Small clinics, guest houses and workshops on weak grids keep a standby generator. Their staff, who are not electricians, must move the building from the utility to the generator and back by hand, often in the dark. If both sources are ever joined, the generator is wrecked or a line worker is killed. They need an indoor, wall-mounted manual transfer panelboard that takes both supplies, lets only one through, and feeds and protects the building's circuits.

Both supplies are 230 V, 60 Hz, two lines and earth, without neutral. Each needs its own overload protection. Changeover must work with no power present. An electrician must be able to wire one source while the other is live, and to replace one circuit's protection with wholesaler's stock, leaving its neighbours in place.

Existing source cables come from above: 95 mm² copper lines and a 50 mm² earth, through M50 glands. Circuit cables use M20 and M25 glands.

The maker is a sheet metal and switchboard shop. Any tool must pay for itself at this volume, and one fitter completes each board with hand tools.

| Target | Limit |
|---|---|
| Yearly volume | 400 |
| Height x width | 1100 x 500 mm at most |
| Projection from wall, door shut, key out | 180 mm at most |
| Mass without site cables | 45 kg at most |
| Continuous current, either source | 200 A |
| Fault current | 5 kA |
| Two-wire circuits | 18 or more, the largest 50 A |
| Wiring space beside circuit terminals | 100 mm or more |
| Push on a blocked source control | 120 N |
| Tug on the locked door's edge | 80 N |
| Door swing | 170° or more |
| Inside air above room, full load, no fan | 20 K at most |
| Touch protection, door open | IP20 |
| Cost ex works | 1,000 US dollars |

The designer's answer:

**What the two supplies demand**

The worst electrical cases are 200 A for hours and a 5 kA fault. I take the next common breaker size, 225 A, and design the copper for 6 kA. The worst mechanical case is a user forcing the blocked source on; I use 150 N. A fitter's screwdriver adds 100 N on the mounting panel.

**Keeping the sources apart**

1. *Two breakers and a sliding bar.* Each source gets a stock two-pole 225 A moulded case breaker. A changeover switch would still need two protective devices, so the cost aim rules out this third large unit. Contactors need power to change over.

2. *The slider's length makes the rule.* The handles stand 105 mm apart, face to face, and each is 13 wide. The slider is 118 long, one handle width more than the gap, so it always blocks at least one. Its 23 mm travel clears the chosen handle by 5 mm at either end. A raised handle then traps the slider. A blocked handle meets it after 1 mm at about 44 mm radius, or 1.3°; the breaker closes at 22°. The breakers must also be of a type whose handle cannot reach OFF with welded contacts; as drawn, it stops at 8°, and the slider passes it only within 4°.

3. *A bridge takes the push.* A 4 mm S235 bridge, 39 wide, stands on the pan between the breakers. Pushed at its tip, 64 mm from the pivot, the handle turns 150 N into 218 N on the slider. With the bridge's feet taken as hinged, each leg sees 109 N x 105 mm = 11.4 N m on 104 mm³, or 110 MPa. The push acts 76 mm to one side, which adds about 18 MPa across the legs' width: 128 of 235 MPa. The 2.5 mm S355 slider overhangs its guides by 36 mm to the handle's middle: 7.8 N m on 260 mm³, or 30 MPa.

**Fitting twenty circuits on the wall**

4. *Two columns of ten.* Two-pole rail-mounted miniature breakers are wholesaler's stock and 35.6 mm wide. Eighteen in one column take 641 mm; with the 644 mm needed above and below, the box would be 1285 high. Two columns of ten take 356 mm and give a box 1000 high.

5. *Mains side by side.* Stacking them adds at least a 165 mm breaker and its 42 mm terminal shield: 1207 mm, again too high.

6. *Width from the wiring space.* Two 80 mm breakers, 52 mm between them and two 100 mm gutters need 412 mm. At 450 wide, each gutter is 117.5 mm.

7. *Handles behind the door.* The box is 125 deep; door gap, door and lock add 33. Rotary handles on the door, some 45 mm deep, would give 193 mm and break the limit. Instead, breaker faces stand through a screwed steel dead front, which guards the user when the door is open.

**Getting copper across itself**

8. *Flat bars.* Droppers, cross bars and busbars are 25 x 5 copper: 225 A / 125 mm² = 1.8 A/mm². Cable links would need crimped lugs at both ends. The busbars are 19 mm apart. Line A steps 26.5 mm forward to cross line B.

9. *Joints tightened from the front.* Nobody can hold a bolt head behind the bars. Each of six laps has an M10 stud pressed into its rear bar. At 30 N m the clamp is about 15 kN, or 28 MPa on the 530 mm² lap.

10. *Straps like a comb.* Twenty copper straps cross between the columns and end in 4 mm pins. With both mains off and its clamps loosened, one branch breaker unclips and slides off its pins while its neighbours stay. Clamp heights differ between makes, so those that fit must be listed.

11. *Faults.* At 6 kA the busbars push apart with 0.47 N/mm, about 200 N in all. Three moulded supports 160 mm apart hold them.

**Live ends, earths and cables**

12. *Shielded source lugs.* These stay live with both mains off. A closed terminal shield on each main covers one source while the other is wired. Source cables are tied to a bar above the mains, circuit wires to a rail in each gutter. Roof and floor each have knockouts for two M50, six M25 and six M20 glands.

13. *Earthing.* Brass spacers bond the earth bar to the pan, and serrated washers bond dead front and interlock. Two leads, 25 mm² and 4 mm², bond box and door.

**Sheet that two people can lift**

14. *1.5 mm steel.* The large sheet parts cover about 2.2 m². Going to 2 mm adds 2.2 x 0.0005 x 7850 = 8.6 kg to an estimated 36 kg and uses up the mass limit.

15. *Six studs under the pan.* Between stud rows 415 mm apart, 100 N bows the flanged pan 0.8 mm along its length. On four corner studs, 830 mm apart, it would bow 6.7 mm.

16. *Door on three pins.* They sit in front of the rim at the box's edge, so the door folds back to the wall. The lock's cam climbs an 8.6° ramp on the keeper and draws the door shut. An 80 N tug puts about 85 N on the cam, 46 mm from its spindle: 3.9 N m on 29 mm³, or 135 MPa, so cam and keeper are S355.

**Making it at 400 a year**

- Box, door, dead front, pan and brackets: laser or turret cut and folded with stock tools. Box and door are welded, then powder coated; earth studs are capped.
- Pan, risers and cable bar: galvanised sheet, so no paint lies in the earth path.
- Bars: stock copper, sawn or bent, drilled, tinned.
- Straps: 8,000 a year, from a stamping tool.
- Bus supports: 1,200 a year, compression moulded with brass inserts.
- Spacers and slider knob: turned brass.
- Bought: breakers, rails, terminal shields, lugs, lock, sleeves, fasteners.

**One fitter, working from the front**

1. Weld and coat box and door.
2. Press nuts and studs into pan, risers, bridge and bars.
3. On the bench, fit insulating sheet, supports, risers, bridge and mains to the pan.
4. Lay in droppers, cross bars and busbars; tighten terminals and supports, then the laps.
5. Fit shield bases, lugs, barriers, cable bar and loose straps.
6. Slide each filled rail onto the strap pins; tighten the rails, then the clamps and last the strap screws.
7. Fit earth bar, slider and shield hoods.
8. Fasten the door lead's inner end in the empty box, then set in the pan and its bond.
9. Fit the dead front. Fit lock and labels to the door, hang it, and fasten the lead to it at half swing.
10. Test interlock, insulation and earths.

**Check against the brief**

| Target | Verdict |
|---|---|
| Volume 400 | Sheet needs stock tools only; payback of strap tool and support mould still to be worked out |
| 1100 x 500 mm | Met: 1000 x 450 |
| Projection 180 mm | Met: 158 |
| Mass 45 kg | Estimated 36 kg; to be weighed |
| 200 A | Rated 225 A; to be tested |
| 5 kA | Designed for 6 kA; to be tested |
| 18 circuits, 50 A | Met: 20, breakers up to 63 A |
| Wiring space 100 mm | Met: 117.5 |
| Blocked control 120 N | Calculated at 150 N; to be tested |
| Tug 80 N | Cam calculated; lock and door to be tested |
| Door swing 170° | Met: about 195°, where it lands on the wall |
| 20 K rise | Estimated 75 W / (0.8 m² x 6 W/m²K) = 16 K; to be tested |
| IP20 | Gaps in the guard are about 6 mm at most, 8 mm in the door lead's grommet; to be tested with the finger |
| Cost | Not costed; parts, labour and a share of both tools must be priced before release |

**Weak spots still open**

- The door has no stay. Without wall beside the box, it meets the box's corner at 199°, and an estimated 35 to 45 N at its edge then bends a hinge leaf. A stay that stops it sooner must be added.
- With all play and scatter, a blocked handle may move about 4°, still far from closing.
- The door's earth lead comes close to the door flange at full swing; this needs a cycling test.
- The room for twenty circuit earths has not been proved wire by wire; a trial wiring must do so.
- Staff often switch in the dark, and luminous source labels are not in the model yet; they must be added and tried.

design.py (build123d, millimetres) builds the pieces and their assembly, and ends with product, the parts list, where each made piece names the folder of its shop programs. Its other words: bodies: what moves as one, the first standing still; joins: how the copies of a body hold; joints: a tree, each at 0 in the pose drawn; after: joints that move first; holds_by: the pair that keeps a setting, or hand, or load; stops: copies that meet at the end of a range; loops: pins that close a linkage; followers: pushed along until they touch; springs: their two ends; order: each copy with the way it comes from, and how far; show: about six seconds of the product at work; stands: false if it is held, hung or bolted down; mounted: what a wall, door or bench holds; comes_out: pulls right out; in_place: wound, tied or threaded where it sits; yearly: how many are made in a year; spec: the ratings, loads, sizes and flows of such a product; tools: tool points with their payload; harnesses: wires and cables with their ends, holds and runs, cut to length. Part 1 of 5:

FILE: design.py
"""Wall-mounted manual transfer panelboard: two interlocked 225 A mains and twenty two-pole branches, 230 V.

x runs to the right, y from the rim into the wall, z up from the underside. Most pieces are built lying on
their back (own y up the board, own z toward the user) and are stood up by front().
"""
from math import acos, atan2, cos, degrees, radians, sin, tan

from build123d import *


# Sheet; every bend has an inside radius of one thickness
SHEET = 1.5
PLATE = 2
BEND = 2 * SHEET  # outside radius
SEAM = 0.2
RELIEF = 2
EDGE = 0.3  # broken edges of round pieces
HAND_R = 3  # corners of sheet that hands or cables meet
CLEAR = {4: 4.5, 5: 5.5, 6: 6.6, 8: 9, 10: 11}  # clearance holes by thread
PITCH = {3: 0.5, 4: 0.7, 5: 0.8, 6: 1, 8: 1.25, 10: 1.5}
CLINCH_HOLE = {4: 5.4, 5: 6.4}

# Box
WIDTH, HEIGHT, DEPTH = 450, 1000, 125
MID = HEIGHT / 2
RIM = 24
RIM_X = WIDTH / 2 - RIM
BACK_Y, SIDE_X = DEPTH - SHEET, WIDTH / 2 - SHEET  # inner faces
ANCHOR_X, ANCHOR_Z = 182, 440  # M8 wall anchors, from the middle of the back
KEYHOLE_D, KEYHOLE_DROP = 18, 13
# Knockouts for metric glands: thread, x to each side, y
GLANDS, GLAND_PLAY = [(50, [59], 78), (25, [116, 154, 192], 98), (20, [116, 154, 192], 58)], 0.4
KNOCKOUTS = [(gland + GLAND_PLAY, side * x, y) for side in (-1, 1) for gland, xs, y in GLANDS for x in xs]
KNOCKOUT_RISE, CAP_CORNER = 1, 1
KEEPER_X, KEEPER_LENGTH, KEEPER_HEIGHT, KEEPER_LEG = 204.5, 110, 15, 10
KEEPER_MOUTH, KEEPER_RAMP = 8.5, (-5, 20)
KEEPER_TAB, LEAF_TAB, TAB_PLAY = 6, 16, 0.2  # tabs that locate them in the rim for welding

# Dead front
FRONT_Y = 15
FRONT_WIDTH, FRONT_HEIGHT = 396, 946
FRONT_SCREW_X, FRONT_SCREW_Z, FRONT_HOLE = 124, 457, 6
FRONT_ADJUST, FRONT_SLOT_DROP = 5, 1.5  # upright slots take up the scatter of the welded box
PULL_WIDTH, PULL_REACH, PULL_LIP, PULL_DROP = 154, 25, 13, 3
WINDOW_WIDTH, WINDOW_HEIGHT = 196, 105
SLOT_WIDTH, SLOT_HEIGHT, SLOT_Z = 46, 361, 303.5  # DIN 43880 cover window
BRACKET_WIDTH, BRACKET_FOOT, BRACKET_HEIGHT = 30, 22, 54
BRACKET_NUT_Z = MID - FRONT_SCREW_Z - SHEET

# Door and hinges, as shut
DOOR_HEIGHT, DOOR_DEPTH, DOOR_LIP, DOOR_GAP = 996, 20, 9, 3
DOOR_Y = -DOOR_GAP - DOOR_DEPTH
SKIN_Y = DOOR_Y + SHEET
DOOR_OPEN = 94
STIFFENER_X, STIFFENER_WIDTH, STIFFENER_DEPTH, STIFFENER_LENGTH = -188, 28, 14, 950
TACKS, TACK_PITCH, TACK_LENGTH, TACK_LEG = 5, 233, 14, 3
DIRECTORY_X, DIRECTORY_Z, DIRECTORY_SIZE = -4, 484, (105, 152)
LABEL_X, LABEL_Z, LABEL_SIZE = 175, 968, (60, 51)
FILM = 0.2
HINGE_PITCH = 413
PIN_D, PIN_LENGTH, PIN_HEAD_D, PIN_HEAD = 4.8, 45, 8, 2.5
KNUCKLE_BORE, PIN_INSET = 5, 5
PIN_X, PIN_Y = -WIDTH / 2 + SHEET + PIN_INSET, -12.5
LEAF_HEIGHT, LEAF_WINDOW, LEAF_REACH, LEAF_WEB = 35, 13, 14.5, 10
DOOR_LEAF_HEIGHT, DOOR_LEAF_FOOT = 12, 14
LEAF_NOTCH = (LEAF_HEIGHT + 3, 10)  # lets the door's flange pass the leaves, which it would otherwise prise off

# Flush swing-handle lock
LOCK_X, LOCK_Z = 158.5, 528  # its spindle
LOCK_TURNED, LOCK_TURN = 50, 90
LOCK_WIDTH, LOCK_LENGTH, LOCK_DEPTH, LOCK_DROP = 21, 92, 14.5, 30
LOCK_SCREW_PITCH, LOCK_BUSH = 106, (4.3, 8, 4.5)
LOCK_STOP_R, LOCK_STOP_ARC, LOCK_STOP_DEPTH = 8.5, 60, 4
LOCK_PLATE, LOCK_PLATE_DROP = (19, 20, 0.6), 43
LOCK_RIVETS = [(0, -63), (-6.5, -47), (6.5, -47), (-5, -29)]
KEY_D, KEY_DROP, KEY_FACE, KEY_TURN = 14, 66, 10, 90
KEY_BLADE, KEY_BOW, KEY_BOW_Z = (2, 6, 16), 20, 13
PLUG_D, PLUG_LENGTH, LOCK_PLAY = 10, 20, 0.1
BIT_REACH, BIT_WIDTH, BIT_THICK, BIT_Z = 12, 5, 2, 3  # the plug's bolt
LOCK_FACE = (28, 120, 8)
LEVER_WIDTH, LEVER_LENGTH, LEVER_EYE, LEVER_LIFT = 16, 60, 3.5, 35
LEVER_PIVOT, LEVER_PIN, TROUGH_Z = (0, 3, 6.5), 3, -2
SPINDLE_D, SPINDLE_SQUARE, SPINDLE_THREAD, HUB_D = 12, 8, 11, 20
CAM_SEAT, CAM_THICK = 15.5, 2.5
CAM_REACH, CAM_TAIL, CAM_TONGUE, CAM_LOW, CAM_HIGH = 57, 51, 21, -14, 22
CAM_SHOULDER, CAM_CROWN = 31, 24
CAM_ROD_HOLES, CAM_ROD_D = [(-45, -3.5), (18, 16)], 3
CAM_WASHER, CAM_TAB_REACH, CAM_TAB_WIDTH, CAM_TAB_HEIGHT = 0.8, 10, 4, 3

# Mounting pan
PAN_WIDTH, PAN_HEIGHT, PAN_FLANGE = 320, 860, 10
SPACER_D, SPACER_LENGTH = 12, 10
STUD_FLANGE_D, STUD_FLANGE = {4: 9, 6: 13}, 1.5
PAN_Y = BACK_Y - STUD_FLANGE - SPACER_LENGTH - SHEET
PAN_HOLE, PAN_MARGIN, ZED_FOOT = 8, 15, 22
PAN_STUD_X, PAN_STUD_Z = PAN_WIDTH / 2 - PAN_MARGIN, PAN_HEIGHT / 2 - PAN_MARGIN

# Cable ties: load wires on a rail in each gutter, source cables on a bar over the mains
TIE_SLOT, LOAD_TIE_SPAN, SOURCE_TIE_SPAN = (10, 3), 14, 22
LOAD_TIE_X, LOAD_TIE_PITCH, LOAD_TIES = 203, 100, 8  # a tie passes between the wall and a bundle of 32
TIE_RAIL_Y, TIE_RAIL_LENGTH, TIE_RAIL_WIDTH, TIE_RAIL_FOOT = 105, 730, 34, 16
CABLE_BAR_Z, CABLE_BAR_LENGTH, CABLE_BAR_TOP, CABLE_BAR_HEIGHT, CABLE_BAR_SCREW = 914, 190, 26, 24, 25

# Mains: two-pole moulded case breakers, 250 A frame
MAIN_X, MAIN_Z = 59, 717
MAIN_WIDTH, MAIN_FACE = 75, 102
MAIN_LENGTH, MAIN_DEPTH, MAIN_SHOULDER, MAIN_BASE = 165, 99, 91, 55
MAIN_POLE, MAIN_TERMINALS, MAIN_FIXINGS = 35, 144, 112
POCKET_WIDTH, POCKET_LENGTH, PAD_HEIGHT, PAD_THICK, PAD_NUT = 27, 22.5, 23, 5, 7
BEZEL_WIDTH, BEZEL_LENGTH, BEZEL_HEIGHT = 24, 51, 5
HANDLE_PIVOT = (-MAIN_POLE / 2, -0.5, 62.5)
HANDLE_WIDTH, HANDLE_ON, HANDLE_RESET = 13, 30, 3
HANDLE_UNDER, HANDLE_OVER = [(-17, 28), (-16, 64)], [(-3, 47), (-3, 28)]  # its lower face and its shoulder, at OFF
HANDLE_GRIP = [(-8.5, 64), (-7.5, 48)]
SHIELD_R, SHIELD_THICK, SHIELD_WIDTH, SHIELD_FROM, SHIELD_TO = 39, 2, 18, 58, 152
TRIP_AT, TRIP_D, TRIP_STEM, TRIP_TRAVEL = (5.5, -37, MAIN_DEPTH), 6, 4, 2
RATING_AT, RATING_SIZE = (15, -2), (36, 55)
NOTCH_X, NOTCH_PITCH, NOTCH = 31, 94, (8, 2.5, 2)
VENT_Z, VENT_PITCH, VENTS, VENT = 72, 6, 4, (18, 2.5, 6)
BARRIER_LENGTH, BARRIER_FOOT, BARRIER_HEIGHT, BARRIER_GRIP = 36, 10, 80, 0.2

# Poles of a main; points are seen from the side, toward the line end and up from the base
PIVOT_D, PIVOT_PLAY = 3, 0.1
CHAMBER_LENGTH, CHAMBER_FLOOR, CHAMBER_ROOF, SCREW_BOSS_D = 115, PAD_HEIGHT - PAD_THICK, 87, 13
BASE_CORE, BASE_CORE_PITCH, BASE_CORES = (POCKET_WIDTH, 29, 13), 32, 3
CONDUCTOR_WIDTH, CONDUCTOR_END = 16, 27
ARM_REACH, ARM_DEPTH, ARM_WIDTH, TIP_LENGTH, TIP_THICK = 50, 10, 7, 8, 2
ARM_OPEN, ARM_TRIPPED = 25, 27
ARM_PIVOT = Vector(-16, PAD_HEIGHT + 2 * TIP_THICK + ARM_DEPTH / 2)
SHAFT_D, SHAFT_LENGTH, HOLDER_REACH, HOLDER_TOP, HOLDER_WIDTH, HOLDER_LIFT, HOLDER_FORK = 14, 70, 28, 16, 15, 1.5, 16
SHUNT_THICK, SHUNT_BEND = 9, Vector(-23, PAD_HEIGHT)
MAIN_CHUTE = (CONDUCTOR_END, 49, POCKET_WIDTH, 11, 4, 10, 1.5)  # from, to, wide; first plate, pitch, count, thick
MAIN_CHUTE_SLOT = 13
# The heater gives 7 W at 225 A, when the bimetal runs 65 K warm. That bends 0.036 a kelvin, and gap, spring-back and the
#   latch's stroke take 3.2: it trips at 90 K, which is 1.2 times the rating
BIMETAL_LINE, BIMETAL_WIDTH, BIMETAL_THICK = [(-46, 23.6), (-41, 23.6), (-41, 79)], 11, 1.2
BIMETAL_SCREW_AT, BIMETAL_SCREW, BIMETAL_GAP = Vector(BIMETAL_LINE[-1]) - (0, PIVOT_D), 3, 0.5
MAGNET_OUTLINE = [(-57.5, 16.5), (-47, 16.5), (-47, 27), (-51, 27), (-52.5, 33), (-57.5, 33)]
ARMATURE_LINE = [(-55, 30), (-45, 30), (-38, 53)]
# Coil springs: bore, outside, fitted length; free they are 10, 8 and 12 long, and fitted they press 70, 5 and 4.5 N
CONTACT_SPRING, CONTACT_SPRING_AT = (3, 5, 8), Vector(9.5, ARM_DEPTH / 2)
ARMATURE_SPRING, ARMATURE_SPRING_AT = (3, 4, ARMATURE_LINE[0][1] - SHEET / 2 - PAD_HEIGHT), Vector(-49.5, PAD_HEIGHT)
TRIP_SPRING = (2.2, 3, 9)

# Its over-centre toggle: springs from the handle's yoke pull the knee of two links, which hang from a latched cradle.
#   The knee stops short of straight, so that the contact springs help to open it
YOKE_PIVOT = Vector(HANDLE_PIVOT[1:])
YOKE_LEAN, YOKE_ANCHOR, YOKE_TOP, YOKE_BRIDGE, YOKE_WIDTH, YOKE_RESET = 15, 29, 33.5, 10, 25.6, Vector(16.5, 12)
YOKE_ROOM, YOKE_ROOF, YOKE_PASSAGE = 54, 96.5, 6
FRAME_OUTLINE, FRAME_WIDTH = [(-26, 18), (8, 18), (17, 52), (17, 64), (14, 68), (-36, 68), (-36, 56), (-26, 46)], 22.2
CRADLE_PIVOT, LINK_PIVOT, HOLDER_PIN, CRADLE_HEEL = Vector(11, 63), Vector(-1, 85), Vector(24, 12), Vector(5, -3)
UPPER_LINK, LOWER_LINK, LINK_WIDTH, LINK_STOP, SHORT_OF_CENTRE, KNEE_PIN = 26, 17, 6, 12, 3, 18
# Each spring has 11 N/mm and 12 N of initial tension; it is 24 between the pins when free, 24.4 tripped and 33.5 at most
TOGGLE_SPRING_D, TOGGLE_WIRE, TOGGLE_SPRING_X = 7.2, 1.3, 6.1
TOGGLE_SHEET = 1.2  # the plates of frame and upper link, between which the springs run
SNAP_ON, SNAP_OFF, HANDLE_TRIPPED = 22, 12, 15.7  # the handle's angles, with friction of 0.15 at the pins
CRADLE_DIP, CRADLE_SNAP, CRADLE_TRIP = 4.2, -20, -24  # under the reset stroke; where the toggle collapses; on its stop
# Positive OFF: while the tips are shut or welded, the yoke's toes land on two posts of the contact shaft
HANDLE_BLOCKED, POST_R, POST_ARC, POST_THICK, TOE_WIDTH = 8, 18, (78, 98), 2, 5
# The hook's tip stands plumb over the trip bar's axis, so that the cradle's push draws the latch in
TRIP_BAR_PIVOT, TRIP_BAR_D, TRIP_BAR_SWING, TRIP_PADDLE, TRIP_TAB, TRIP_BAIL = Vector(-31, 62), 6, 22, 17, (9, 2, 3), (17, 4)
LATCH_WIDTH, LATCH_HEIGHT, LATCH_BACK, LATCH_BITE = 8, 9, 3.5, 0.8
NOSE = TRIP_BAR_PIVOT + (-LATCH_BITE, LATCH_HEIGHT)
CRADLE_OUTLINE = [(8, 60), (17, 60), (17, 62), (12.2, 67), (15.2, 77), (1.5, 88.5), (-4, 88.5), (-12, 78), (-24, 74),
                  (-28, NOSE.Y), NOSE, NOSE - (0, 1), NOSE + (1.5, -2.5), (-22, 67), (4, 67)]

# Terminal shield of each main and caps on its line lugs, which are live with both mains off
SHROUD_LENGTH, SHROUD_WALL, SHROUD_LAP, SHROUD_PLAY, SHROUD_FOOT, SHROUD_FIXINGS = 42, 2, 3, 0.5, 12, 66
SHROUD_END = MAIN_LENGTH / 2 + SHROUD_LENGTH
SHROUD_POST, SHROUD_EAR, SHROUD_THREAD, SHROUD_VENT = 10, 3, 12, (18, 2)
LUG_CAP, LUG_CAP_FROM = (18, 21, 45), 23  # bore, outside, length; it is stretched 3 % on the barrel

# Interlock. The slider clears the handles' shoulders by 1, and by 3 with all play and scatter: it passes a handle within
#   4 degrees of OFF, and none gets nearer than HANDLE_BLOCKED with its contacts shut
BRIDGE_WIDTH, BRIDGE_Y = 39, 5.5
BRIDGE_THICK, BRIDGE_FOOT, BRIDGE_SCREWS = 4, 26, (20, 136)
SLIDER_Z, SLIDER_LENGTH, SLIDER_HEIGHT, SLIDER_THICK = 727, 118, 25, 2.5
SLIDER_TRAVEL, SLIDER_SET, SLIDER_PLAY = 23, 2, 0.2
COVER_WIDTH, COVER_HEIGHT, COVER_SLOT, CORNER_R = 60, 55, 7, 5
COVER_X, COVER_STUDS = (BRIDGE_WIDTH - COVER_WIDTH) / 2, (23, 43)
GUIDE_THICK, GUIDE_HOLE, GUIDE_LEAD = 3, 5.2, 1
GUIDE_HEIGHT = (COVER_HEIGHT - SLIDER_HEIGHT) / 2 - SLIDER_PLAY
COVER_Y = BRIDGE_Y - GUIDE_THICK  # its back
KNOB_FLATS, KNOB_CORNERS, KNOB_LENGTH, KNOB_CHAMFER = 10, 12, 13, 1.5
KNOB_NECK, KNOB_THREAD = 6, 4
# The wave spring is 3.8 high free and presses 18 N as fitted, so the slider moves with about 6 N
WAVE, KNOB_SHIM = (6.6, 9.2, 1.6), (6.1, 12, 0.5)
KNOB_SHOULDER = PLATE + KNOB_SHIM[2] + WAVE[2]

# Branches: two-pole modular breakers to DIN 43880, with the catch at the line end so that one comes off a comb alone
COLUMN_X, COLUMN_Z, BRANCHES, POLE = 66, 302, 10, 17.8
NOSE_WIDTH, NOSE_FROM, NOSE_TO = 45, 44, 64
BRANCH_LENGTH, BRANCH_HEEL = 80, 3.5
RAIL_Y = FRONT_Y + SHEET + 1 + NOSE_FROM  # the face of the rail's lips
TOGGLE_PIVOT, TOGGLE_LEAN = (8.5, 0, 59), 40
DRUM_R, DRUM_WIDTH, CHEEK_R, CHEEK_GROOVE, STEM, TIE, TIE_R = 7.5, 11, 8.5, 1.4, 5, 6.5, 13.5
TIE_NOTCH, TIE_NOTCHES = (1.6, 3, 4), 4
CLAMP_X, CLAMP_Z, MOUTH_WIDTH, MOUTH_HEIGHT, FUNNEL = 33, 18, 8, 10, (11.6, 13)
MOUTH_DEPTH = BRANCH_LENGTH - 2 * CLAMP_X
CAGE, CAGE_WALL, CONTACT_THICK = (10, 10.4, 15.2), 1.2, 1.5
CAGE_TRAVEL = MOUTH_HEIGHT - CONTACT_THICK
CLAMP_THREAD, CLAMP_HEAD_D, CLAMP_HEAD, DRIVER_D = 16, 7.5, 3.5, 6.5
BRANCH_RIVETS, BRANCH_RIVET_D = [(31, 5.5), (25, 39.5)], 3
CATCH_WIDTH, CATCH_THICK, CATCH_TRAVEL, CATCH_PEG, CATCH_PEG_X = 12, 2.6, 2.5, 3, 31
CATCH_EYE, CATCH_GROOVE = 2, (5, 4)  # a screwdriver reaches the eye down a groove between the terminals
CATCH_SPRING = (1.8, 2.6, 8)  # free length 11

# Poles of a branch; points are seen from the side, toward the load and up from the rail
POLE_ROOM, POLE_WALL, POLE_VENT = 42, 1.5, 1.5
LEAD_WIDTH, LEAD_END, LEAD_Z = MOUTH_WIDTH - SEAM, CLAMP_X - MOUTH_DEPTH / 2, CLAMP_Z + CONTACT_THICK / 2
RUNNER_X, RUNNER_KNEE, RUNNER_FOOT = -20, 10, -8
# The bimetal carries the current and bends 0.025 a kelvin; gap, spring-back and the pawl's stroke take 2.3, at about 90 K
STRIP_WIDTH, STRIP_THICK, STRIP_FROM, STRIP_TO, STRIP_SCREW_D, STRIP_GAP = 6, 1, 12, 59.5, 2, 0.55
BLADE, BLADE_LENGTH, BLADE_HUB, BLADE_LANE, BLADE_TAIL = 4, 26, 8, -3.2, (2.5, 8)
BRANCH_TIP, BRANCH_TIP_Z = (1, 4, 4), 22
LOOP_AT, LOOP_R, LOOP_THICK = (-14, 46), 5, 3.5
COIL_Z, COIL_R, COIL_WIRE, COIL_FROM, COIL_PITCH, COIL_TURNS = 30, 5, 3, 3.5, 3.5, 3  # of the 63 A size
COIL_LEAD = [(13, 36.5), (20, 36.5), (20, LEAD_Z)]
HORN_LINE = [(4.5, 36.5), (-0.75, 36.5), (-0.75, 25)]
HORN_OUTLINE = [(-4, 24), (-4, 20), (0, 18.5), (16, 18.5), (16, 19.5), (0, 19.5), (-2.5, 21), (-2.5, 23), (0, 25), (-1.5, 26.5)]
IRON_LINE, IRON_THICK, IRON_WIDTH = [(0.6, 34), (0.6, 21.5), (17, 21.5), (17, 34)], 1.2, 12
CORE_D, CORE_LENGTH, PLUNGER_GAP, STRIKER_D, STRIKER_REACH = 6, 6, 2.5, 2, 2.3
PLUNGER_SPRING = (2.4, 3, 7.5)  # free length 11
BRANCH_CHUTE = (-2, 16, POLE - 2 * POLE_WALL, 2.5, 1.6, 9, 0.8)
# The handle's crank pushes a wire link past centre. The link's end lies in a slanted slot of the carrier of both blades,
#   under the hook of a pawl that turns on the carrier's shaft
CRANK_R, CRANK_ON, WIRE_D, WIRE_LANE = 4.5, 205, 1.5, 6.4
CARRIER_PIVOT, CARRIER_SHAFT, CARRIER_THICK, CARRIER_LANE = Vector(-7, 44), 5, 3, 2.7
CARRIER_OUTLINE = [(3, -4), (5, 0), (9.5, 0), (9.5, 8), (1, 8), (-2, 10), (-8, 10), (-5, 7), (-5, -1), (-3, -4)]
CARRIER_PIN, CARRIER_SEAT, CARRIER_HEEL, CARRIER_PEG = Vector(-3.5, 9.5), Vector(-5, 4.5), 7.5, 2
SLIP_WAY, SLOT_LENGTH, SLIP, RELATCH = 165, 6, 4.8, 0.4  # the link's travel up the slot on a trip, and back past the hook at OFF
LUG_THICK, LUG_HEIGHT, LUG_Z, WIPE_GAP = 2, 4, 6, 0.45  # the gap behind a blade's tail is 1.2 of wipe at its tip
BLADE_SPRING, PAWL_SPRING = (2, 3, 6), (1.6, 2, 6)  # free lengths 9 and 10; they press 18 N, which is 5 N at the tip, and 0.5 N
PAWL_TAIL, PAWL_THICK, PAWL_BAR, PAWL_BAR_D, PAWL_BITE, PAWL_SWING = [(0, 0), (3, -10), (3, -15.5)], 2, 13, 2.5, 0.5, 9
OPENING_SPRING = (2, 3, POLE_ROOM / 2 + CARRIER_PIVOT.X + CARRIER_SEAT.X)  # free length 13
HANDLE_SPRING, HANDLE_SPRING_LEGS = (4.5, 5.5, 4.5), (6.5, 10)  # 14 N mm toward OFF at ON, against the link's 20; 7 at OFF

# Rail TH35-7.5 to EN 60715, the feet that grip it, and its riser
RAIL_WIDTH, RAIL_HEIGHT, RAIL_TROUGH, RAIL_THICK = 35, 7.5, 27, 1
RAIL_SLOT, RAIL_PITCH, RAIL_SLOTS = (15, 5.3), 25, 17
RAIL_LENGTH = RAIL_SLOTS * RAIL_PITCH
FOOT_RECESS, FOOT_SLOT, FOOT_HOOK, FOOT_LEAD = 35.3, 1.2, 2, 0.4
STOP_WIDTH, STOP_THICK, STOP_HEIGHT, STOP_SCREW, STOP_SCREW_X = 44, 9.5, 30, 20, 6
STOP_HEAD = STOP_SCREW - RAIL_HEIGHT + RAIL_THICK  # the screw's tip bears on the rail
STOP_SEAT = STOP_HEAD - 2
RISER_Y = RAIL_Y + RAIL_HEIGHT
RISER_TOP, RISER_SCREW_X, RISER_SCREW_PITCH = 34, 29, 190

# Copper and what carries it
BAR_WIDTH, BAR_THICK = 25, 5
# Bars meet at right angles, in square laps. A stud is pressed into the rear bar, so a socket from the front alone tightens it
LAP_STUD, LAP_STUD_LENGTH, LAP_STUD_HEAD_D, LAP_STUD_HEAD = 10, 25, 16, 2.3
LAP_KNURL_D, LAP_KNURL = 10.1, 4  # its knurled neck is plain, at the ribs' mean diameter
BUS_X, BUS_FOOT_Z = 22, 121.5
DROPPER_Y = PAN_Y - PAD_HEIGHT  # back faces of line B
CROSS_Y = DROPPER_Y - BAR_THICK
BUS_Y = CROSS_Y - BAR_THICK
CRANK = 26.5  # line A steps forward by this to cross line B
JOGGLE, JOGGLE_ANGLE, JOGGLE_Z = 13, 25, 599  # line B's droppers step left, which brings their laps out from behind line A
EDGE_BEND_R = 2.5 * BAR_WIDTH  # of the middle line, with two widths inside
CROSS_A_Z, CROSS_B_Z, BUS_CRANK_Z, DROPPER_CRANK_Z = 584, 542, 490, 628
LOAD_Z, LINE_Z = MAIN_Z - MAIN_TERMINALS / 2, MAIN_Z + MAIN_TERMINALS / 2
DROPPER_END, SLEEVE_WALL, SLEEVE_BARE, BUS_SLEEVE_Z = 11, 0.6, 13.5, 478
STRAP_WIDTH, STRAP_THICK, STRAP_CORNER = 12, 1.5, 0.8  # 3.5 A/mm2 to a 63 A pole
STRAP_BODY, STRAP_TIP, STRAP_PIN, STRAP_POINT = 51, 4, 12.5, 1.5  # its ends are comb pins 4 x 1.5 x 12.5
STRAP_SCREW_X, STRAP_FOOT, STRAP_BARE = 14, 10.5, 5
STRAP_TAPER = 8  # the long arm narrows to its pin inside the sleeve, away from the other line's bare arms
STRAP_RISE = BUS_Y - BAR_THICK - RAIL_Y + CLAMP_Z
LINER, LINER_WIDTH, LINER_HEAD_WIDTH, LINER_ZS = 1, 156, 200, (92, 520, 632)
SUPPORT_ZS = [COLUMN_Z + k * (BRANCHES - 1) * POLE for k in (-1, 0, 1)]
SUPPORT_HEIGHT = PAN_Y - LINER - BUS_Y
SUPPORT_FOOT, SUPPORT_SCREW_X = (102, 20, 5), 43
BOSS_X, BOSS_D, WEB, DRAFT, ROOT_R = 28, 17, 5.5, 1.5, 1
BOSS_CORE_D, BOSS_CORE, FIN_WIDTH, FIN_PROUD = 8, 16, 17, 7
INSERT_D, INSERT_LENGTH, INSERT_THREAD = 8, 12, 5

# Earthing
EARTH_X, EARTH_Z, EARTH_WIDTH, EARTH_LENGTH = -127, 685, 20, 340  # low enough for the utility's earth to bend into its lug
EARTH_WAYS, EARTH_WAYS_Z, EARTH_PITCH, EARTH_FIXINGS, EARTH_LUGS = 2 * BRANCHES, 694, 12, 274, 316
EARTH_Y = PAN_Y - SPACER_LENGTH - BAR_THICK  # its face
EARTH_STUD_LENGTH = 16
MAIN_LUG_PALM, EARTH_LUG_PALM, BOND_PALM, BRAID_PALM, BARREL_LIFT = 5, 4, 3, 1, 0.5
MAIN_LUG = (8.4, 24, MAIN_LUG_PALM, 13.5, 18.5, 60)  # hole, palm wide and thick, barrel inside and outside, reach
CABLE_HEIGHT = PAD_HEIGHT + BARREL_LIFT + MAIN_LUG[4] / 2
EARTH_LUG = (8.4, 20, EARTH_LUG_PALM, 10, 14, 48)

# The box's bond drops from its stud in the earth bar to a stud on the back, behind the installer's wires
BOND_RING = (6.4, 14, BOND_PALM, 7, 10, 30)
BOND_Z, BOND_TURN, BOND_STUD_X, BOND_STUD_Z = 565, 120, -175, 455
BOND_LENGTH = 82  # between the barrels

# The door's bond is a flexible wire in a braided sleeve. It slants up the side wall, leaves an oval grommet in the rim, which
#   passes its terminal, and bows round the sweep of the door's flange; shut, the bow lies behind the stiffener
BRAID_RING = (6.4, 12, BRAID_PALM, 3.6, 5.6, 20)
BRAID_X, BRAID_Z, BRAID_SLANT = -208, 180, 60
SIDE_CLIP_BACK, DOOR_STUD_X, DOOR_CLIP_X, DOOR_CLIP_Z, CLIP_TO_STUD = 50, -211, -207, 320, 65
BRAID_BOW = (-202, -30, 250)  # with the door open
BRAID_LOOP, BRAID_TAIL = 210, 46  # between the clamps, and from each to its terminal
CLIP_BORE, CLIP_BAND, CLIP_WIDTH, CLIP_REACH, CLIP_STUD_LENGTH = 4.8, 1.2, 9.5, 9.5, 12
CLIP_EYE = CLIP_BORE / 2 + CLIP_BAND
GROMMET_HOLE, GROMMET_WALL, GROMMET_LIP, GROMMET_FLANGE = (20, 10), 1, 1.5, 1
# Edging covers the flanges of door and dead front beside the bow. It lies flush in notches, so the door's gap stays too narrow
#   for the lead, and the room behind the stiffener wide enough
EDGING_Z, EDGING_LENGTH, EDGING_WALL, EDGING_CROWN, EDGING_GRIP, EDGING_LEAD = 240, 150, 1, 1.5, 5, 0.5

# Standard parts by thread
WASHER = {4: (4.3, 9, 0.8), 5: (5.3, 10, 1), 6: (6.4, 12, 1.6), 8: (8.4, 16, 1.6)}  # ISO 7089: bore, outside, thickness
CONICAL = {5: (5.3, 11, 1.2), 6: (6.4, 14, 1.5), 8: (8.4, 18, 2), 10: (10.5, 23, 2.5)}  # DIN 6796, pressed flat
SERRATED, SERRATIONS = (5.3, 10, 0.6), 12  # DIN 6798 A M5, pressed flat
PAN_HEAD = {3: (5.6, 2.4), 4: (8, 3.1), 5: (9.5, 3.7)}  # ISO 7045: across, high
HEXAGON = {4: (7, 2.8, 3.2), 5: (8, 3.5, 4.7), 6: (10, 4, 5.2), 8: (13, 5.3, 6.8), 10: (16, 6.4, 8.4)}  # across flats, bolt head, nut
LOCK_COLLAR = (6.6, 5)  # ISO 10511 M4: across, high
SOCKET_HEAD = {4: (7, 3), 8: (13, 6)}  # ISO 4762: across, key
CLINCH_BODY = {4: (7.9, 2), 5: (8.7, 2)}

# Places on the board, as (x, z)
SIDES = (-1, 1)
HINGE_ZS = [MID + k * HINGE_PITCH for k in (-1, 0, 1)]
FRONT_SCREWS = [(i * FRONT_SCREW_X, MID + k * FRONT_SCREW_Z) for k in SIDES for i in SIDES]
PAN_STUDS = [(i * PAN_STUD_X, MID + k * PAN_STUD_Z) for k in (-1, 0, 1) for i in SIDES]
EARTH_BAR_STUDS = [(EARTH_X, EARTH_Z + k * EARTH_FIXINGS / 2) for k in SIDES]
EARTH_WAY_ZS = [EARTH_WAYS_Z + (k - (EARTH_WAYS - 1) / 2) * EARTH_PITCH for k in range(EARTH_WAYS)]
RISER_SCREWS = [(i * (COLUMN_X + RISER_SCREW_X), COLUMN_Z + k * RISER_SCREW_PITCH) for i in SIDES for k in (-1, 0, 1)]
RAIL_SCREWS = [(i * COLUMN_X, COLUMN_Z + k * (RAIL_LENGTH - RAIL_PITCH) / 2) for i in SIDES for k in SIDES]
SUPPORT_SCREWS = [(i * SUPPORT_SCREW_X, z) for z in SUPPORT_ZS for i in SIDES]
BAR_SCREWS = [(i * BOSS_X, z) for z in SUPPORT_ZS for i in SIDES]
BRIDGE_FEET = [(i * BRIDGE_SCREWS[0] / 2, MAIN_Z + k * BRIDGE_SCREWS[1] / 2) for k in SIDES for i in SIDES]
BRIDGE_STUDS = [(i * COVER_STUDS[0] / 2, SLIDER_Z + k * COVER_STUDS[1] / 2) for k in SIDES for i in SIDES]
MAIN_SCREWS = [(i * MAIN_X, MAIN_Z + k * MAIN_FIXINGS / 2) for i in SIDES for k in SIDES]
SHROUD_SCREWS = [(i * MAIN_X + k * SHROUD_FIXINGS / 2, MAIN_Z + SHROUD_END + SHROUD_FOOT / 2) for i in SIDES for k in SIDES]
CABLE_BAR_SCREWS = [(i * MAIN_X, CABLE_BAR_Z - CABLE_BAR_SCREW) for i in SIDES]
PAN_NUTS = RISER_SCREWS + SUPPORT_SCREWS + BRIDGE_FEET + CABLE_BAR_SCREWS
POLE_A_XS = [i * MAIN_X - MAIN_POLE / 2 for i in SIDES]
POLE_B_XS = [i * MAIN_X + MAIN_POLE / 2 for i in SIDES]
POLE_XS = sorted(POLE_A_XS + POLE_B_XS)
CROSS_A_ARMS = [x + BUS_X for x in POLE_A_XS]  # from a cross bar's middle lap to its end laps
CROSS_B_ARMS = [x - JOGGLE - BUS_X for x in POLE_B_XS]
BRANCH_ZS = [COLUMN_Z + (2 * k + 1 - BRANCHES) * POLE for k in range(BRANCHES)]
STRAP_SCREWS = [(i * STRAP_SCREW_X, z + i * POLE / 2) for z in BRANCH_ZS for i in SIDES]  # line A left, line B right

UP = (Align.CENTER, Align.CENTER, Align.MIN)
DOWN = (Align.CENTER, Align.CENTER, Align.MAX)
ON, UNDER, CORNER = (Align.CENTER, Align.MIN), (Align.CENTER, Align.MAX), (Align.MIN, Align.MIN)


def front(x, y, z, turn=0):
    """A place on the board with the piece's own z toward the user."""
    return Location((x, y, z), (90, 0, turn))


def rear(x, y, z, turn=0):
    """A place on the board with the piece's own z toward the wall."""
    return Location((x, y, z), (-90, 0, turn))


def turned(points, angle):
    """Points of a sketch, turned anticlockwise about its origin."""
    c, s = cos(radians(angle)), sin(radians(angle))
    return [(x * c - y * s, x * s + y * c) for x, y in points]


def mirrored(points):
    """The right half of an outline, completed by its left half."""
    return [(-x, y) for x, y in reversed(points)] + points


def folded(line, thick, grow=0, radius=None):
    """The section of a strip folded along its middle line, which has this radius; grow adds a skin to both faces."""
    spots = [Vector(p) for p in line]
    ways = [(b - a).normalized() for a, b in zip(spots, spots[1:])]
    pairs = list(zip(ways[:1] + ways, ways + ways[-1:]))
    half = thick / 2 + grow
    mitres = [Vector(0, 0, 1).cross(a + b) * (half / (1 + a.dot(b))) for a, b in pairs]
    with BuildSketch() as section:
        Polygon(*[p - m for p, m in zip(spots, mitres)], *[p + m for p, m in zip(spots, mitres)][::-1], align=None)
        for spot, mitre, (a, b) in list(zip(spots, mitres, pairs))[1:-1]:
            inward = mitre if a.cross(b).Z > 0 else -mitre
            for side in SIDES:
                fillet(section.vertices().sort_by_distance(spot + inward * side)[0], (radius or 1.5 * thick) - side * half)
    return section.sketch


def sector(radius, start, end):
    with BuildSketch() as fan:
        with BuildLine():
            arc = CenterArc((0, 0), radius, start, end - start)
            Polyline(arc @ 1, (0, 0), arc @ 0)
        make_face()
    return fan.sketch


def heading(vector):
    return degrees(atan2(vector.Y, vector.X))


def knee(a, b, first, second):
    """Where two links from a and from b meet, to the right of the way from a to b."""
    span = (b - a).length
    return a + polar(first, heading(b - a) - degrees(acos((first ** 2 + span ** 2 - second ** 2) / (2 * first * span))))


def make_tube(bore, outside, length, edge=0):
    """A bush or washer standing on z = 0."""
    with BuildPart() as tube:
        Cylinder(outside / 2, length, align=UP)
        if edge:
            chamfer(tube.edges().filter_by(GeomType.CIRCLE), edge)
        Hole(bore / 2)
    return tube.part


ANCHOR = YOKE_PIVOT + polar(YOKE_ANCHOR, 90 + YOKE_LEAN)
LINK_FOOT = ARM_PIVOT + HOLDER_PIN.rotate(Axis.Z, ARM_OPEN)
LINK_FOOT_ON = knee(ARM_PIVOT, LINK_PIVOT, HOLDER_PIN.length, UPPER_LINK + LOWER_LINK)
KNEE = knee(LINK_PIVOT, LINK_FOOT, UPPER_LINK, LOWER_LINK)
LINK_OFF, LINK_ON = heading(KNEE - LINK_PIVOT), heading(LINK_FOOT_ON - LINK_PIVOT) - SHORT_OF_CENTRE
PIVOT_TRIPPED = CRADLE_PIVOT + (LINK_PIVOT - CRADLE_PIVOT).rotate(Axis.Z, CRADLE_TRIP)
KNEE_TRIPPED = knee(PIVOT_TRIPPED, ARM_PIVOT + HOLDER_PIN.rotate(Axis.Z, ARM_TRIPPED), UPPER_LINK, LOWER_LINK)
YOKE_TOE = (ARM_PIVOT + polar(POST_R + TOE_WIDTH / 2, sum(POST_ARC) / 2) - YOKE_PIVOT).rotate(Axis.Z, HANDLE_BLOCKED)
TRIP_SPRING_AT = Vector(TRIP_AT[1], TRIP_BAR_PIVOT.Y - TRIP_TAB[1] / 2 - TRIP_SPRING[2])
DRUM = Vector(TOGGLE_PIVOT[::2])
CRANK_PIN, CRANK_PIN_OFF = (DRUM + polar(CRANK_R, CRANK_ON - turn) for turn in (0, 2 * TOGGLE_LEAN))
WIRE = CARRIER_PIVOT + CARRIER_PIN - CRANK_PIN
SLOT_FOOT, SLOT_HEAD = (CARRIER_PIN + polar(slip, SLIP_WAY) for slip in (-RELATCH, SLOT_LENGTH - RELATCH))
CARRIER_OPEN = heading(knee(CRANK_PIN_OFF, CARRIER_PIVOT, WIRE.length, SLOT_FOOT.length) - CARRIER_PIVOT) - heading(SLOT_FOOT)
HANDLE_SPRING_LANE = POLE_WALL + PIVOT_PLAY - POLE
HANDLE_WIRE = (HANDLE_SPRING[1] - HANDLE_SPRING[0]) / 2
DRUM_LEG = Vector(0, -HANDLE_SPRING_LEGS[0], HANDLE_SPRING[2] - HANDLE_WIRE / 2)
ROOF_LEG = Vector(HANDLE_SPRING_LEGS[1], NOSE_TO - POLE_WALL - DRUM.Y - HANDLE_WIRE / 2, HANDLE_WIRE / 2)


# ---------------------------------------------------------------- Box

def make_box_wrap():
    """Back, sides and side rims in one sheet."""
    side, rim = (WIDTH - SHEET) / 2, DEPTH - SHEET / 2
    with BuildPart() as wrap:
        extrude(Plane.XZ * folded(mirrored([(side, SHEET / 2), (side, rim), (RIM_X, rim)]), SHEET), MID, both=True)
        with BuildSketch():
            with Locations(*[(i * ANCHOR_X, -ANCHOR_Z) for i in SIDES]):
                Circle(CLEAR[8] / 2)
            with Locations(*[(i * ANCHOR_X, ANCHOR_Z - KEYHOLE_DROP) for i in SIDES]):
                Circle(KEYHOLE_D / 2)
                with Locations((0, KEYHOLE_DROP / 2)):
                    SlotCenterToCenter(KEYHOLE_DROP, CLEAR[8], rotation=90)
        extrude(amount=SHEET, mode=Mode.SUBTRACT)
        with BuildSketch(Plane.XY.offset(DEPTH)):
            with Locations((PIN_X + LEAF_REACH - PLATE / 2, 0)), GridLocations(0, HINGE_PITCH, 1, len(HINGE_ZS)):
                Rectangle(PLATE + TAB_PLAY, LEAF_TAB + TAB_PLAY)
            with Locations((KEEPER_X, 0)), GridLocations(0, KEEPER_LENGTH - KEEPER_LEG, 1, 2):
                Rectangle(PLATE + TAB_PLAY, KEEPER_TAB + TAB_PLAY)
            with Locations((BRAID_X, BRAID_Z - MID)):
                SlotOverall(*GROMMET_HOLE, rotation=90)
        extrude(amount=-SHEET, mode=Mode.SUBTRACT)
    return wrap.part


def make_end_cap():
    """Floor or roof, with the rim that fits between the side rims and turns inward as a sill."""
    half, tab, mid = SIDE_X, RIM_X - SEAM, SHEET / 2
    root = BEND + SHEET
    with BuildPart() as cap:
        with BuildSketch() as plan:
            Polygon(*mirrored([(tab + RELIEF, root), (tab + RELIEF, SHEET), (half, SHEET), (half, BACK_Y)]), align=None)
            corners = plan.vertices().group_by(Axis.X)
            chamfer(corners[0] + corners[-1], CAP_CORNER)
        extrude(amount=SHEET)
        rim = folded([(root, mid), (mid, mid), (mid, RIM - mid), (FRONT_Y + SHEET - SEAM, RIM - mid)], SHEET)
        extrude(Plane.YZ * rim, tab, both=True)
        for d, x, y in KNOCKOUTS:
            with Locations((x, y)):
                Cylinder(d / 2, SHEET + KNOCKOUT_RISE, align=UP)
                Cylinder(d / 2, KNOCKOUT_RISE, align=UP, mode=Mode.SUBTRACT)
    return cap.part


def make_dead_front_bracket():
    mid = SHEET / 2
    with BuildPart() as bracket:
        angle = folded([(BRACKET_FOOT, mid), (mid, mid), (mid, BRACKET_HEIGHT)], SHEET)
        extrude(Plane.YZ * angle, BRACKET_WIDTH / 2, both=True)
        with Locations(front(0, 0, BRACKET_NUT_Z)):
            Hole(CLINCH_HOLE[5] / 2)
    return bracket.part


def make_keeper():
    """Stands on the right rim; the lock's cam swings up behind its bar, whose ramp draws the door onto the rim."""
    throat, end = DOOR_DEPTH - CAM_SEAT + SEAM, KEEPER_LENGTH / 2 - KEEPER_LEG
    low, high = KEEPER_RAMP
    with BuildPart() as keeper:
        with BuildSketch() as plan:
            Rectangle(KEEPER_HEIGHT, KEEPER_LENGTH, align=(Align.MAX, Align.CENTER))
            fillet(plan.vertices().group_by(Axis.X)[0], HAND_R)
            Polygon((0, -end), (0, end), (-throat, end), (-throat, high), (-KEEPER_MOUTH, low), (-KEEPER_MOUTH, -end),
                    align=None, mode=Mode.SUBTRACT)
            fillet(plan.vertices().filter_by_position(Axis.X, -KEEPER_MOUTH - SEAM, -SEAM), PLATE)
            with GridLocations(0, KEEPER_LENGTH - KEEPER_LEG, 1, 2):
                Rectangle(SHEET, KEEPER_TAB, align=(Align.MIN, Align.CENTER))
        extrude(amount=PLATE)
    return keeper.part


def hinge_section(reach, leg):
    """A knuckle curled about the origin, its arm along x, and a leg folded toward y."""
    bore = KNUCKLE_BORE / 2
    arm, corner = -bore - PLATE / 2, reach - PLATE / 2
    with BuildSketch() as section:
        Circle(bore + PLATE)
        Circle(bore, mode=Mode.SUBTRACT)
        Rectangle(reach, reach, align=(Align.MIN, Align.MAX), mode=Mode.SUBTRACT)
        add(folded([(0, arm), (corner, arm), (corner, leg)], PLATE))
    return section.sketch


def make_box_leaf():
    """Two knuckles on an angle that stands on the rim; the door's flange swings in behind them."""
    with BuildPart() as leaf:
        extrude(hinge_section(LEAF_REACH, -PIN_Y), LEAF_HEIGHT / 2, both=True)
        with Locations((0, -PIN_Y - LEAF_WEB)):
            Box(3 * LEAF_REACH, LEAF_REACH, LEAF_WINDOW, align=(Align.CENTER, Align.MAX, Align.CENTER), mode=Mode.SUBTRACT)
        Box(2 * PIN_INSET, 2 * PIN_INSET, LEAF_WINDOW, mode=Mode.SUBTRACT)
        with Locations((LEAF_REACH - PLATE / 2, SHEET / 2 - PIN_Y)):
            Box(PLATE, SHEET, LEAF_TAB)
    return leaf.part


# ---------------------------------------------------------------- Door

def make_door():
    """A pan with a return lip on its free edge; the end flanges cover the side flanges."""
    mid = SHEET / 2
    side, end, lip = WIDTH / 2 - mid, DOOR_HEIGHT / 2 - mid, DOOR_DEPTH - mid
    with BuildPart() as door:
        across = folded([(-side, DOOR_DEPTH), (-side, mid), (side, mid), (side, lip), (WIDTH / 2 - DOOR_LIP, lip)], SHEET)
        extrude(Plane.XZ * across, DOOR_HEIGHT / 2 - SHEET - SEAM, both=True)
        with GridLocations(0, DOOR_HEIGHT - BEND, 1, 2):  # leaves open corner reliefs
            Box(WIDTH, BEND, BEND, align=UP, mode=Mode.SUBTRACT)
        extrude(Plane.YZ * folded(mirrored([(end, mid), (end, DOOR_DEPTH)]), SHEET), WIDTH / 2 - BEND, both=True)
        with Locations((0, 0, BEND)), GridLocations(0, 2 * end, 1, 2):
            Box(WIDTH, SHEET, DOOR_DEPTH - BEND, align=UP)
        with Locations((-side, 0, DOOR_DEPTH)), GridLocations(0, HINGE_PITCH, 1, len(HINGE_ZS)):
            Box(SHEET, *LEAF_NOTCH, align=DOWN, mode=Mode.SUBTRACT)
        with Locations((-side, MID - EDGING_Z, DOOR_DEPTH)):
            Box(SHEET, EDGING_LENGTH + 2 * SEAM, EDGING_CROWN, align=DOWN, mode=Mode.SUBTRACT)
        with BuildSketch(), Locations((LOCK_X, MID - LOCK_Z + LOCK_DROP)):
            RectangleRounded(LOCK_WIDTH + 1, LOCK_LENGTH + 1, 1)
            with GridLocations(0, LOCK_SCREW_PITCH, 1, 2):
                Circle(CLEAR[4] / 2)
        extrude(amount=SHEET, mode=Mode.SUBTRACT)
    return door.part

def make_door_edging():
    """A round-backed U, which keeps the door's bond off a cut edge; the origin is on the sheet's edge."""
    with BuildPart() as edging:
        with BuildSketch(Plane.XZ) as section:
            with Locations((0, EDGING_CROWN)):
                Rectangle(SHEET + 2 * EDGING_WALL, EDGING_CROWN + EDGING_GRIP, align=UNDER)
            fillet(section.vertices().group_by(Axis.Y)[-1], EDGING_CROWN)
            Rectangle(SHEET, EDGING_GRIP, align=UNDER, mode=Mode.SUBTRACT)
            chamfer(section.vertices().group_by(Axis.Y)[0].sort_by(Axis.X)[1:3], EDGING_LEAD)
        extrude(amount=EDGING_LENGTH / 2, both=True)
    return edging.part


def make_door_stiffener():
    leg = (STIFFENER_WIDTH - SHEET) / 2
    with BuildPart() as stiffener:
        channel = folded(mirrored([(leg, SHEET / 2), (leg, STIFFENER_DEPTH)]), SHEET)
        extrude(Plane.XZ * channel, STIFFENER_LENGTH / 2, both=True)
    return stiffener.part


def make_stiffener_tack():
    """A bead of filler metal in the corner between skin and stiffener, left undressed under the paint."""
    with BuildPart() as tack:
        with BuildSketch():
            SlotOverall(TACK_LENGTH, 2 * TACK_LEG, rotation=90)
            split(bisect_by=Plane.YZ)
        revolve(axis=Axis((0, 0, 0), (0, -1, 0)), revolution_arc=90)
    return tack.part


def make_door_leaf():
    """The middle knuckle; its foot lies on the door's skin."""
    with BuildPart() as leaf:
        extrude(hinge_section(PIN_Y - SKIN_Y, DOOR_LEAF_FOOT), DOOR_LEAF_HEIGHT)
    return leaf.part


def make_hinge_pin():
    with BuildPart() as pin:
        Cylinder(PIN_HEAD_D / 2, PIN_HEAD, align=UP)
        Cylinder(PIN_D / 2, PIN_LENGTH, align=DOWN)
        chamfer(pin.edges().sort_by(Axis.Z)[0], EDGE)
    return pin.part


def make_label(size):
    with BuildPart() as label:
        with BuildSketch():
            RectangleRounded(*size, 1)
        extrude(amount=FILM)
    return label.part


def make_lock_body():
    """Escutcheon outside the door, housing inside; the origin is on the spindle at the door's outer face."""
    width, length, high = LOCK_FACE
    with BuildPart() as body:
        with BuildSketch(), Locations((0, -LOCK_DROP)):
            RectangleRounded(width, length, 6)
        extrude(amount=high)
        chamfer(body.edges().group_by(Axis.Z)[-1], 1.5)
        with BuildSketch(), Locations((0, -LOCK_DROP)):
            RectangleRounded(LOCK_WIDTH, LOCK_LENGTH, 1)
        extrude(amount=-LOCK_DEPTH)
        Cylinder(HUB_D / 2 - 1, CAM_SEAT - SEAM, align=DOWN)
        with Locations((0, -LOCK_PLATE_DROP, -LOCK_DEPTH)):  # riveted cover of the lever's catch
            Box(*LOCK_PLATE, align=DOWN)
        with Locations(*LOCK_RIVETS):
            Cylinder(1.6, CAM_SEAT - SEAM, align=DOWN)
        with BuildSketch(Plane.XY.offset(TROUGH_Z)):  # trough for hub and lever
            Circle(HUB_D / 2 + 1)
            Rectangle(LEVER_WIDTH + 1, LEVER_LENGTH - LEVER_PIVOT[1] + 1.5, align=(Align.CENTER, Align.MAX))
        extrude(amount=high - TROUGH_Z, mode=Mode.SUBTRACT)
        Hole((SPINDLE_D + LOCK_PLAY) / 2)
        race = sector(LOCK_STOP_R + LOCK_PLAY, -LOCK_TURN, LOCK_STOP_ARC)  # its ends stop the spindle's lug
        extrude(Plane.XY.offset(TROUGH_Z) * race, -LOCK_STOP_DEPTH - LOCK_PLAY, mode=Mode.SUBTRACT)
        with Locations((0, -KEY_DROP, KEY_FACE)):  # key cylinder
            Cylinder(KEY_D / 2, KEY_FACE - high, align=DOWN)
            Hole(PLUG_D / 2 + LOCK_PLAY, PLUG_LENGTH)
        with BuildSketch(Plane((0, -KEY_DROP, BIT_Z))):  # the bolt's quarter turn
            Circle(BIT_REACH + LOCK_PLAY)
            with Locations((-BIT_WIDTH / 2, -BIT_WIDTH / 2)):
                Rectangle(width, width, align=(Align.MIN, Align.MIN), mode=Mode.INTERSECT)
        extrude(amount=BIT_THICK / 2 + LOCK_PLAY, both=True, mode=Mode.SUBTRACT)
        with Locations((0, -LOCK_DROP)), GridLocations(0, LOCK_SCREW_PITCH, 1, 2):
            Cylinder(2, high - 1, align=UP, mode=Mode.SUBTRACT)
    return body.part


def make_lock_spindle():
    with BuildPart() as spindle:
        with Locations((0, 0, TROUGH_Z)):
            Cylinder(HUB_D / 2, 4.5, align=UP)
            Cylinder(SPINDLE_D / 2, CAM_SEAT + TROUGH_Z, align=DOWN)
        extrude(Plane.XY.offset(TROUGH_Z) * sector(LOCK_STOP_R, 0, LOCK_STOP_ARC), -LOCK_STOP_DEPTH)
        with Locations((0, 0, -CAM_SEAT - CAM_THICK)):
            Box(SPINDLE_SQUARE, SPINDLE_SQUARE, CAM_THICK, align=UP)
            Cylinder(3, SPINDLE_THREAD, align=UP, mode=Mode.SUBTRACT)
        with BuildSketch(Plane.YZ), Locations(LEVER_PIVOT[1:]):  # the lever's eye
            Circle(LEVER_EYE)
            Rectangle(2 * LEVER_EYE, 2 * LEVER_EYE, align=(Align.CENTER, Align.MAX))
            Circle((LEVER_PIN + LOCK_PLAY) / 2, mode=Mode.SUBTRACT)
        extrude(amount=LEVER_WIDTH / 4 - LOCK_PLAY, both=True)
    return spindle.part


def make_lock_lever():
    """Built flush, about its cross pin."""
    belly = TROUGH_Z - LEVER_PIVOT[2]
    with BuildPart() as lever:
        with BuildSketch(Plane.YZ) as side:
            Polygon((0, LEVER_EYE), (-LEVER_LENGTH, LEVER_EYE), (-LEVER_LENGTH, belly), (-0.4 * LEVER_LENGTH, belly),
                    (-0.25 * LEVER_LENGTH, -LEVER_EYE), (0, -LEVER_EYE), align=None)
            fillet(side.vertices().group_by(Axis.X)[0], 2)
            Circle(LEVER_EYE)
        extrude(amount=LEVER_WIDTH / 2, both=True)
        Box(LEVER_WIDTH / 2, 3 * LEVER_EYE, 3 * LEVER_EYE, mode=Mode.SUBTRACT)
        Cylinder(LEVER_PIN / 2, LEVER_WIDTH, rotation=(0, 90, 0))
        with Locations(Vector(0, -KEY_DROP, BIT_Z) - Vector(LEVER_PIVOT)):  # notch for the plug's bolt
            Cylinder(BIT_REACH + 2 * LOCK_PLAY, BIT_THICK + 4 * LOCK_PLAY, mode=Mode.SUBTRACT)
    return lever.part


def make_lock_plug():
    """Built unlocked, with its face on z = 0; a quarter turn swings its bolt into the end of the flush lever."""
    with BuildPart() as plug:
        Cylinder(PLUG_D / 2, PLUG_LENGTH, align=DOWN)
        with BuildSketch(Plane.XY.offset(BIT_Z - KEY_FACE)), Locations((BIT_REACH / 2, 0)):
            SlotOverall(BIT_REACH, BIT_WIDTH)
        extrude(amount=BIT_THICK / 2, both=True)
        Box(*KEY_BLADE, align=DOWN, mode=Mode.SUBTRACT)
    return plug.part


def make_key():
    thick, wide, _ = KEY_BLADE
    with BuildPart() as key:
        Box(*KEY_BLADE, align=DOWN)
        with BuildSketch(Plane.YZ), Locations((0, KEY_BOW_Z)):
            Circle(KEY_BOW / 2)
            Rectangle(wide + thick, KEY_BOW_Z, align=(Align.CENTER, Align.MAX))
            with Locations((0, KEY_BOW / 4)):
                Circle(thick, mode=Mode.SUBTRACT)
        extrude(amount=thick / 2, both=True)
    return key.part


def make_lock_cam():
    """A three-point cam, used without rods; its tongue points along x when locked."""
    top, round_end = CAM_LOW + CAM_TONGUE, CAM_TONGUE / 2 - CAM_TAIL
    with BuildPart() as cam:
        with BuildSketch() as plan:
            Polygon((round_end, CAM_LOW), (CAM_REACH, CAM_LOW), (CAM_REACH, top), (CAM_SHOULDER, top), (CAM_CROWN, CAM_HIGH),
                    (-CAM_CROWN, CAM_HIGH), (-CAM_SHOULDER, top), (round_end, top), align=None)
            fillet(plan.vertices().group_by(Axis.Y)[-1], 5)
            fillet(plan.vertices().group_by(Axis.X)[-1], 2)
            with Locations((round_end, CAM_LOW + CAM_TONGUE / 2)):
                Circle(CAM_TONGUE / 2)
            Rectangle(SPINDLE_SQUARE + SEAM, SPINDLE_SQUARE + SEAM, mode=Mode.SUBTRACT)
            with Locations(*CAM_ROD_HOLES):
                Circle(CAM_ROD_D / 2, mode=Mode.SUBTRACT)
        extrude(amount=CAM_THICK)
    return cam.part


def make_cam_washer():
    """The lock's own washer, with three tabs turned up round the bolt's head."""
    bore, outside, _ = WASHER[6]
    mid, tip = CAM_WASHER / 2, CAM_TAB_REACH - CAM_WASHER / 2
    tab = Plane.XZ * folded([(bore / 2, mid), (tip, mid), (tip, CAM_TAB_HEIGHT)], CAM_WASHER)
    with BuildPart() as washer:
        Cylinder(outside / 2, CAM_WASHER, align=UP)
        for at in PolarLocations(0, 3, -90):
            extrude(at * tab, CAM_TAB_WIDTH / 2, both=True)
        Hole(bore / 2)
    return washer.part


# ---------------------------------------------------------------- Dead front, pan and rails

def make_dead_front():
    """Side flanges and pull are folded toward the user; the origin is the middle of its back."""
    mid = SHEET / 2
    side, top = FRONT_WIDTH / 2 - mid, FRONT_HEIGHT / 2 - PULL_DROP
    root, reach = top - BEND - SHEET, SHEET + PULL_REACH - mid
    with BuildPart() as panel:
        extrude(Plane.XZ * folded(mirrored([(side, mid), (side, FRONT_Y + SHEET)]), SHEET), FRONT_HEIGHT / 2, both=True)
        fillet(panel.edges().filter_by(Axis.X).group_by(Axis.Z)[-1], HAND_R)
        with Locations((-side, EDGING_Z - MID, FRONT_Y + SHEET)):
            Box(SHEET, EDGING_LENGTH + 2 * SEAM, EDGING_CROWN, align=DOWN, mode=Mode.SUBTRACT)
        with BuildSketch():
            with Locations((0, MAIN_Z - MID)):
                Rectangle(WINDOW_WIDTH, WINDOW_HEIGHT)
            with Locations(*[(i * COLUMN_X, SLOT_Z - MID) for i in SIDES]):
                Rectangle(SLOT_WIDTH, SLOT_HEIGHT)
            with Locations((0, -FRONT_SLOT_DROP)), GridLocations(2 * FRONT_SCREW_X, 2 * FRONT_SCREW_Z, 2, 2):
                SlotCenterToCenter(FRONT_ADJUST, FRONT_HOLE, rotation=90)
            with Locations((0, root)):
                Rectangle(PULL_WIDTH + 2 * RELIEF, RIM, align=(Align.CENTER, Align.MIN))
        extrude(amount=SHEET, mode=Mode.SUBTRACT)
        pull = folded([(root, mid), (top - mid, mid), (top - mid, reach), (top - PULL_LIP, reach)], SHEET)
        extrude(Plane.YZ * pull, PULL_WIDTH / 2, both=True)
        fillet(panel.edges().filter_by(Axis.Z).group_by(Axis.Z)[-1], HAND_R)
    return panel.part


def tie_slots(span):
    """The two slots that a cable tie is threaded through."""
    with BuildSketch() as pair, GridLocations(span, 0, 2, 1):
        SlotOverall(*TIE_SLOT, rotation=90)
    return pair.sketch
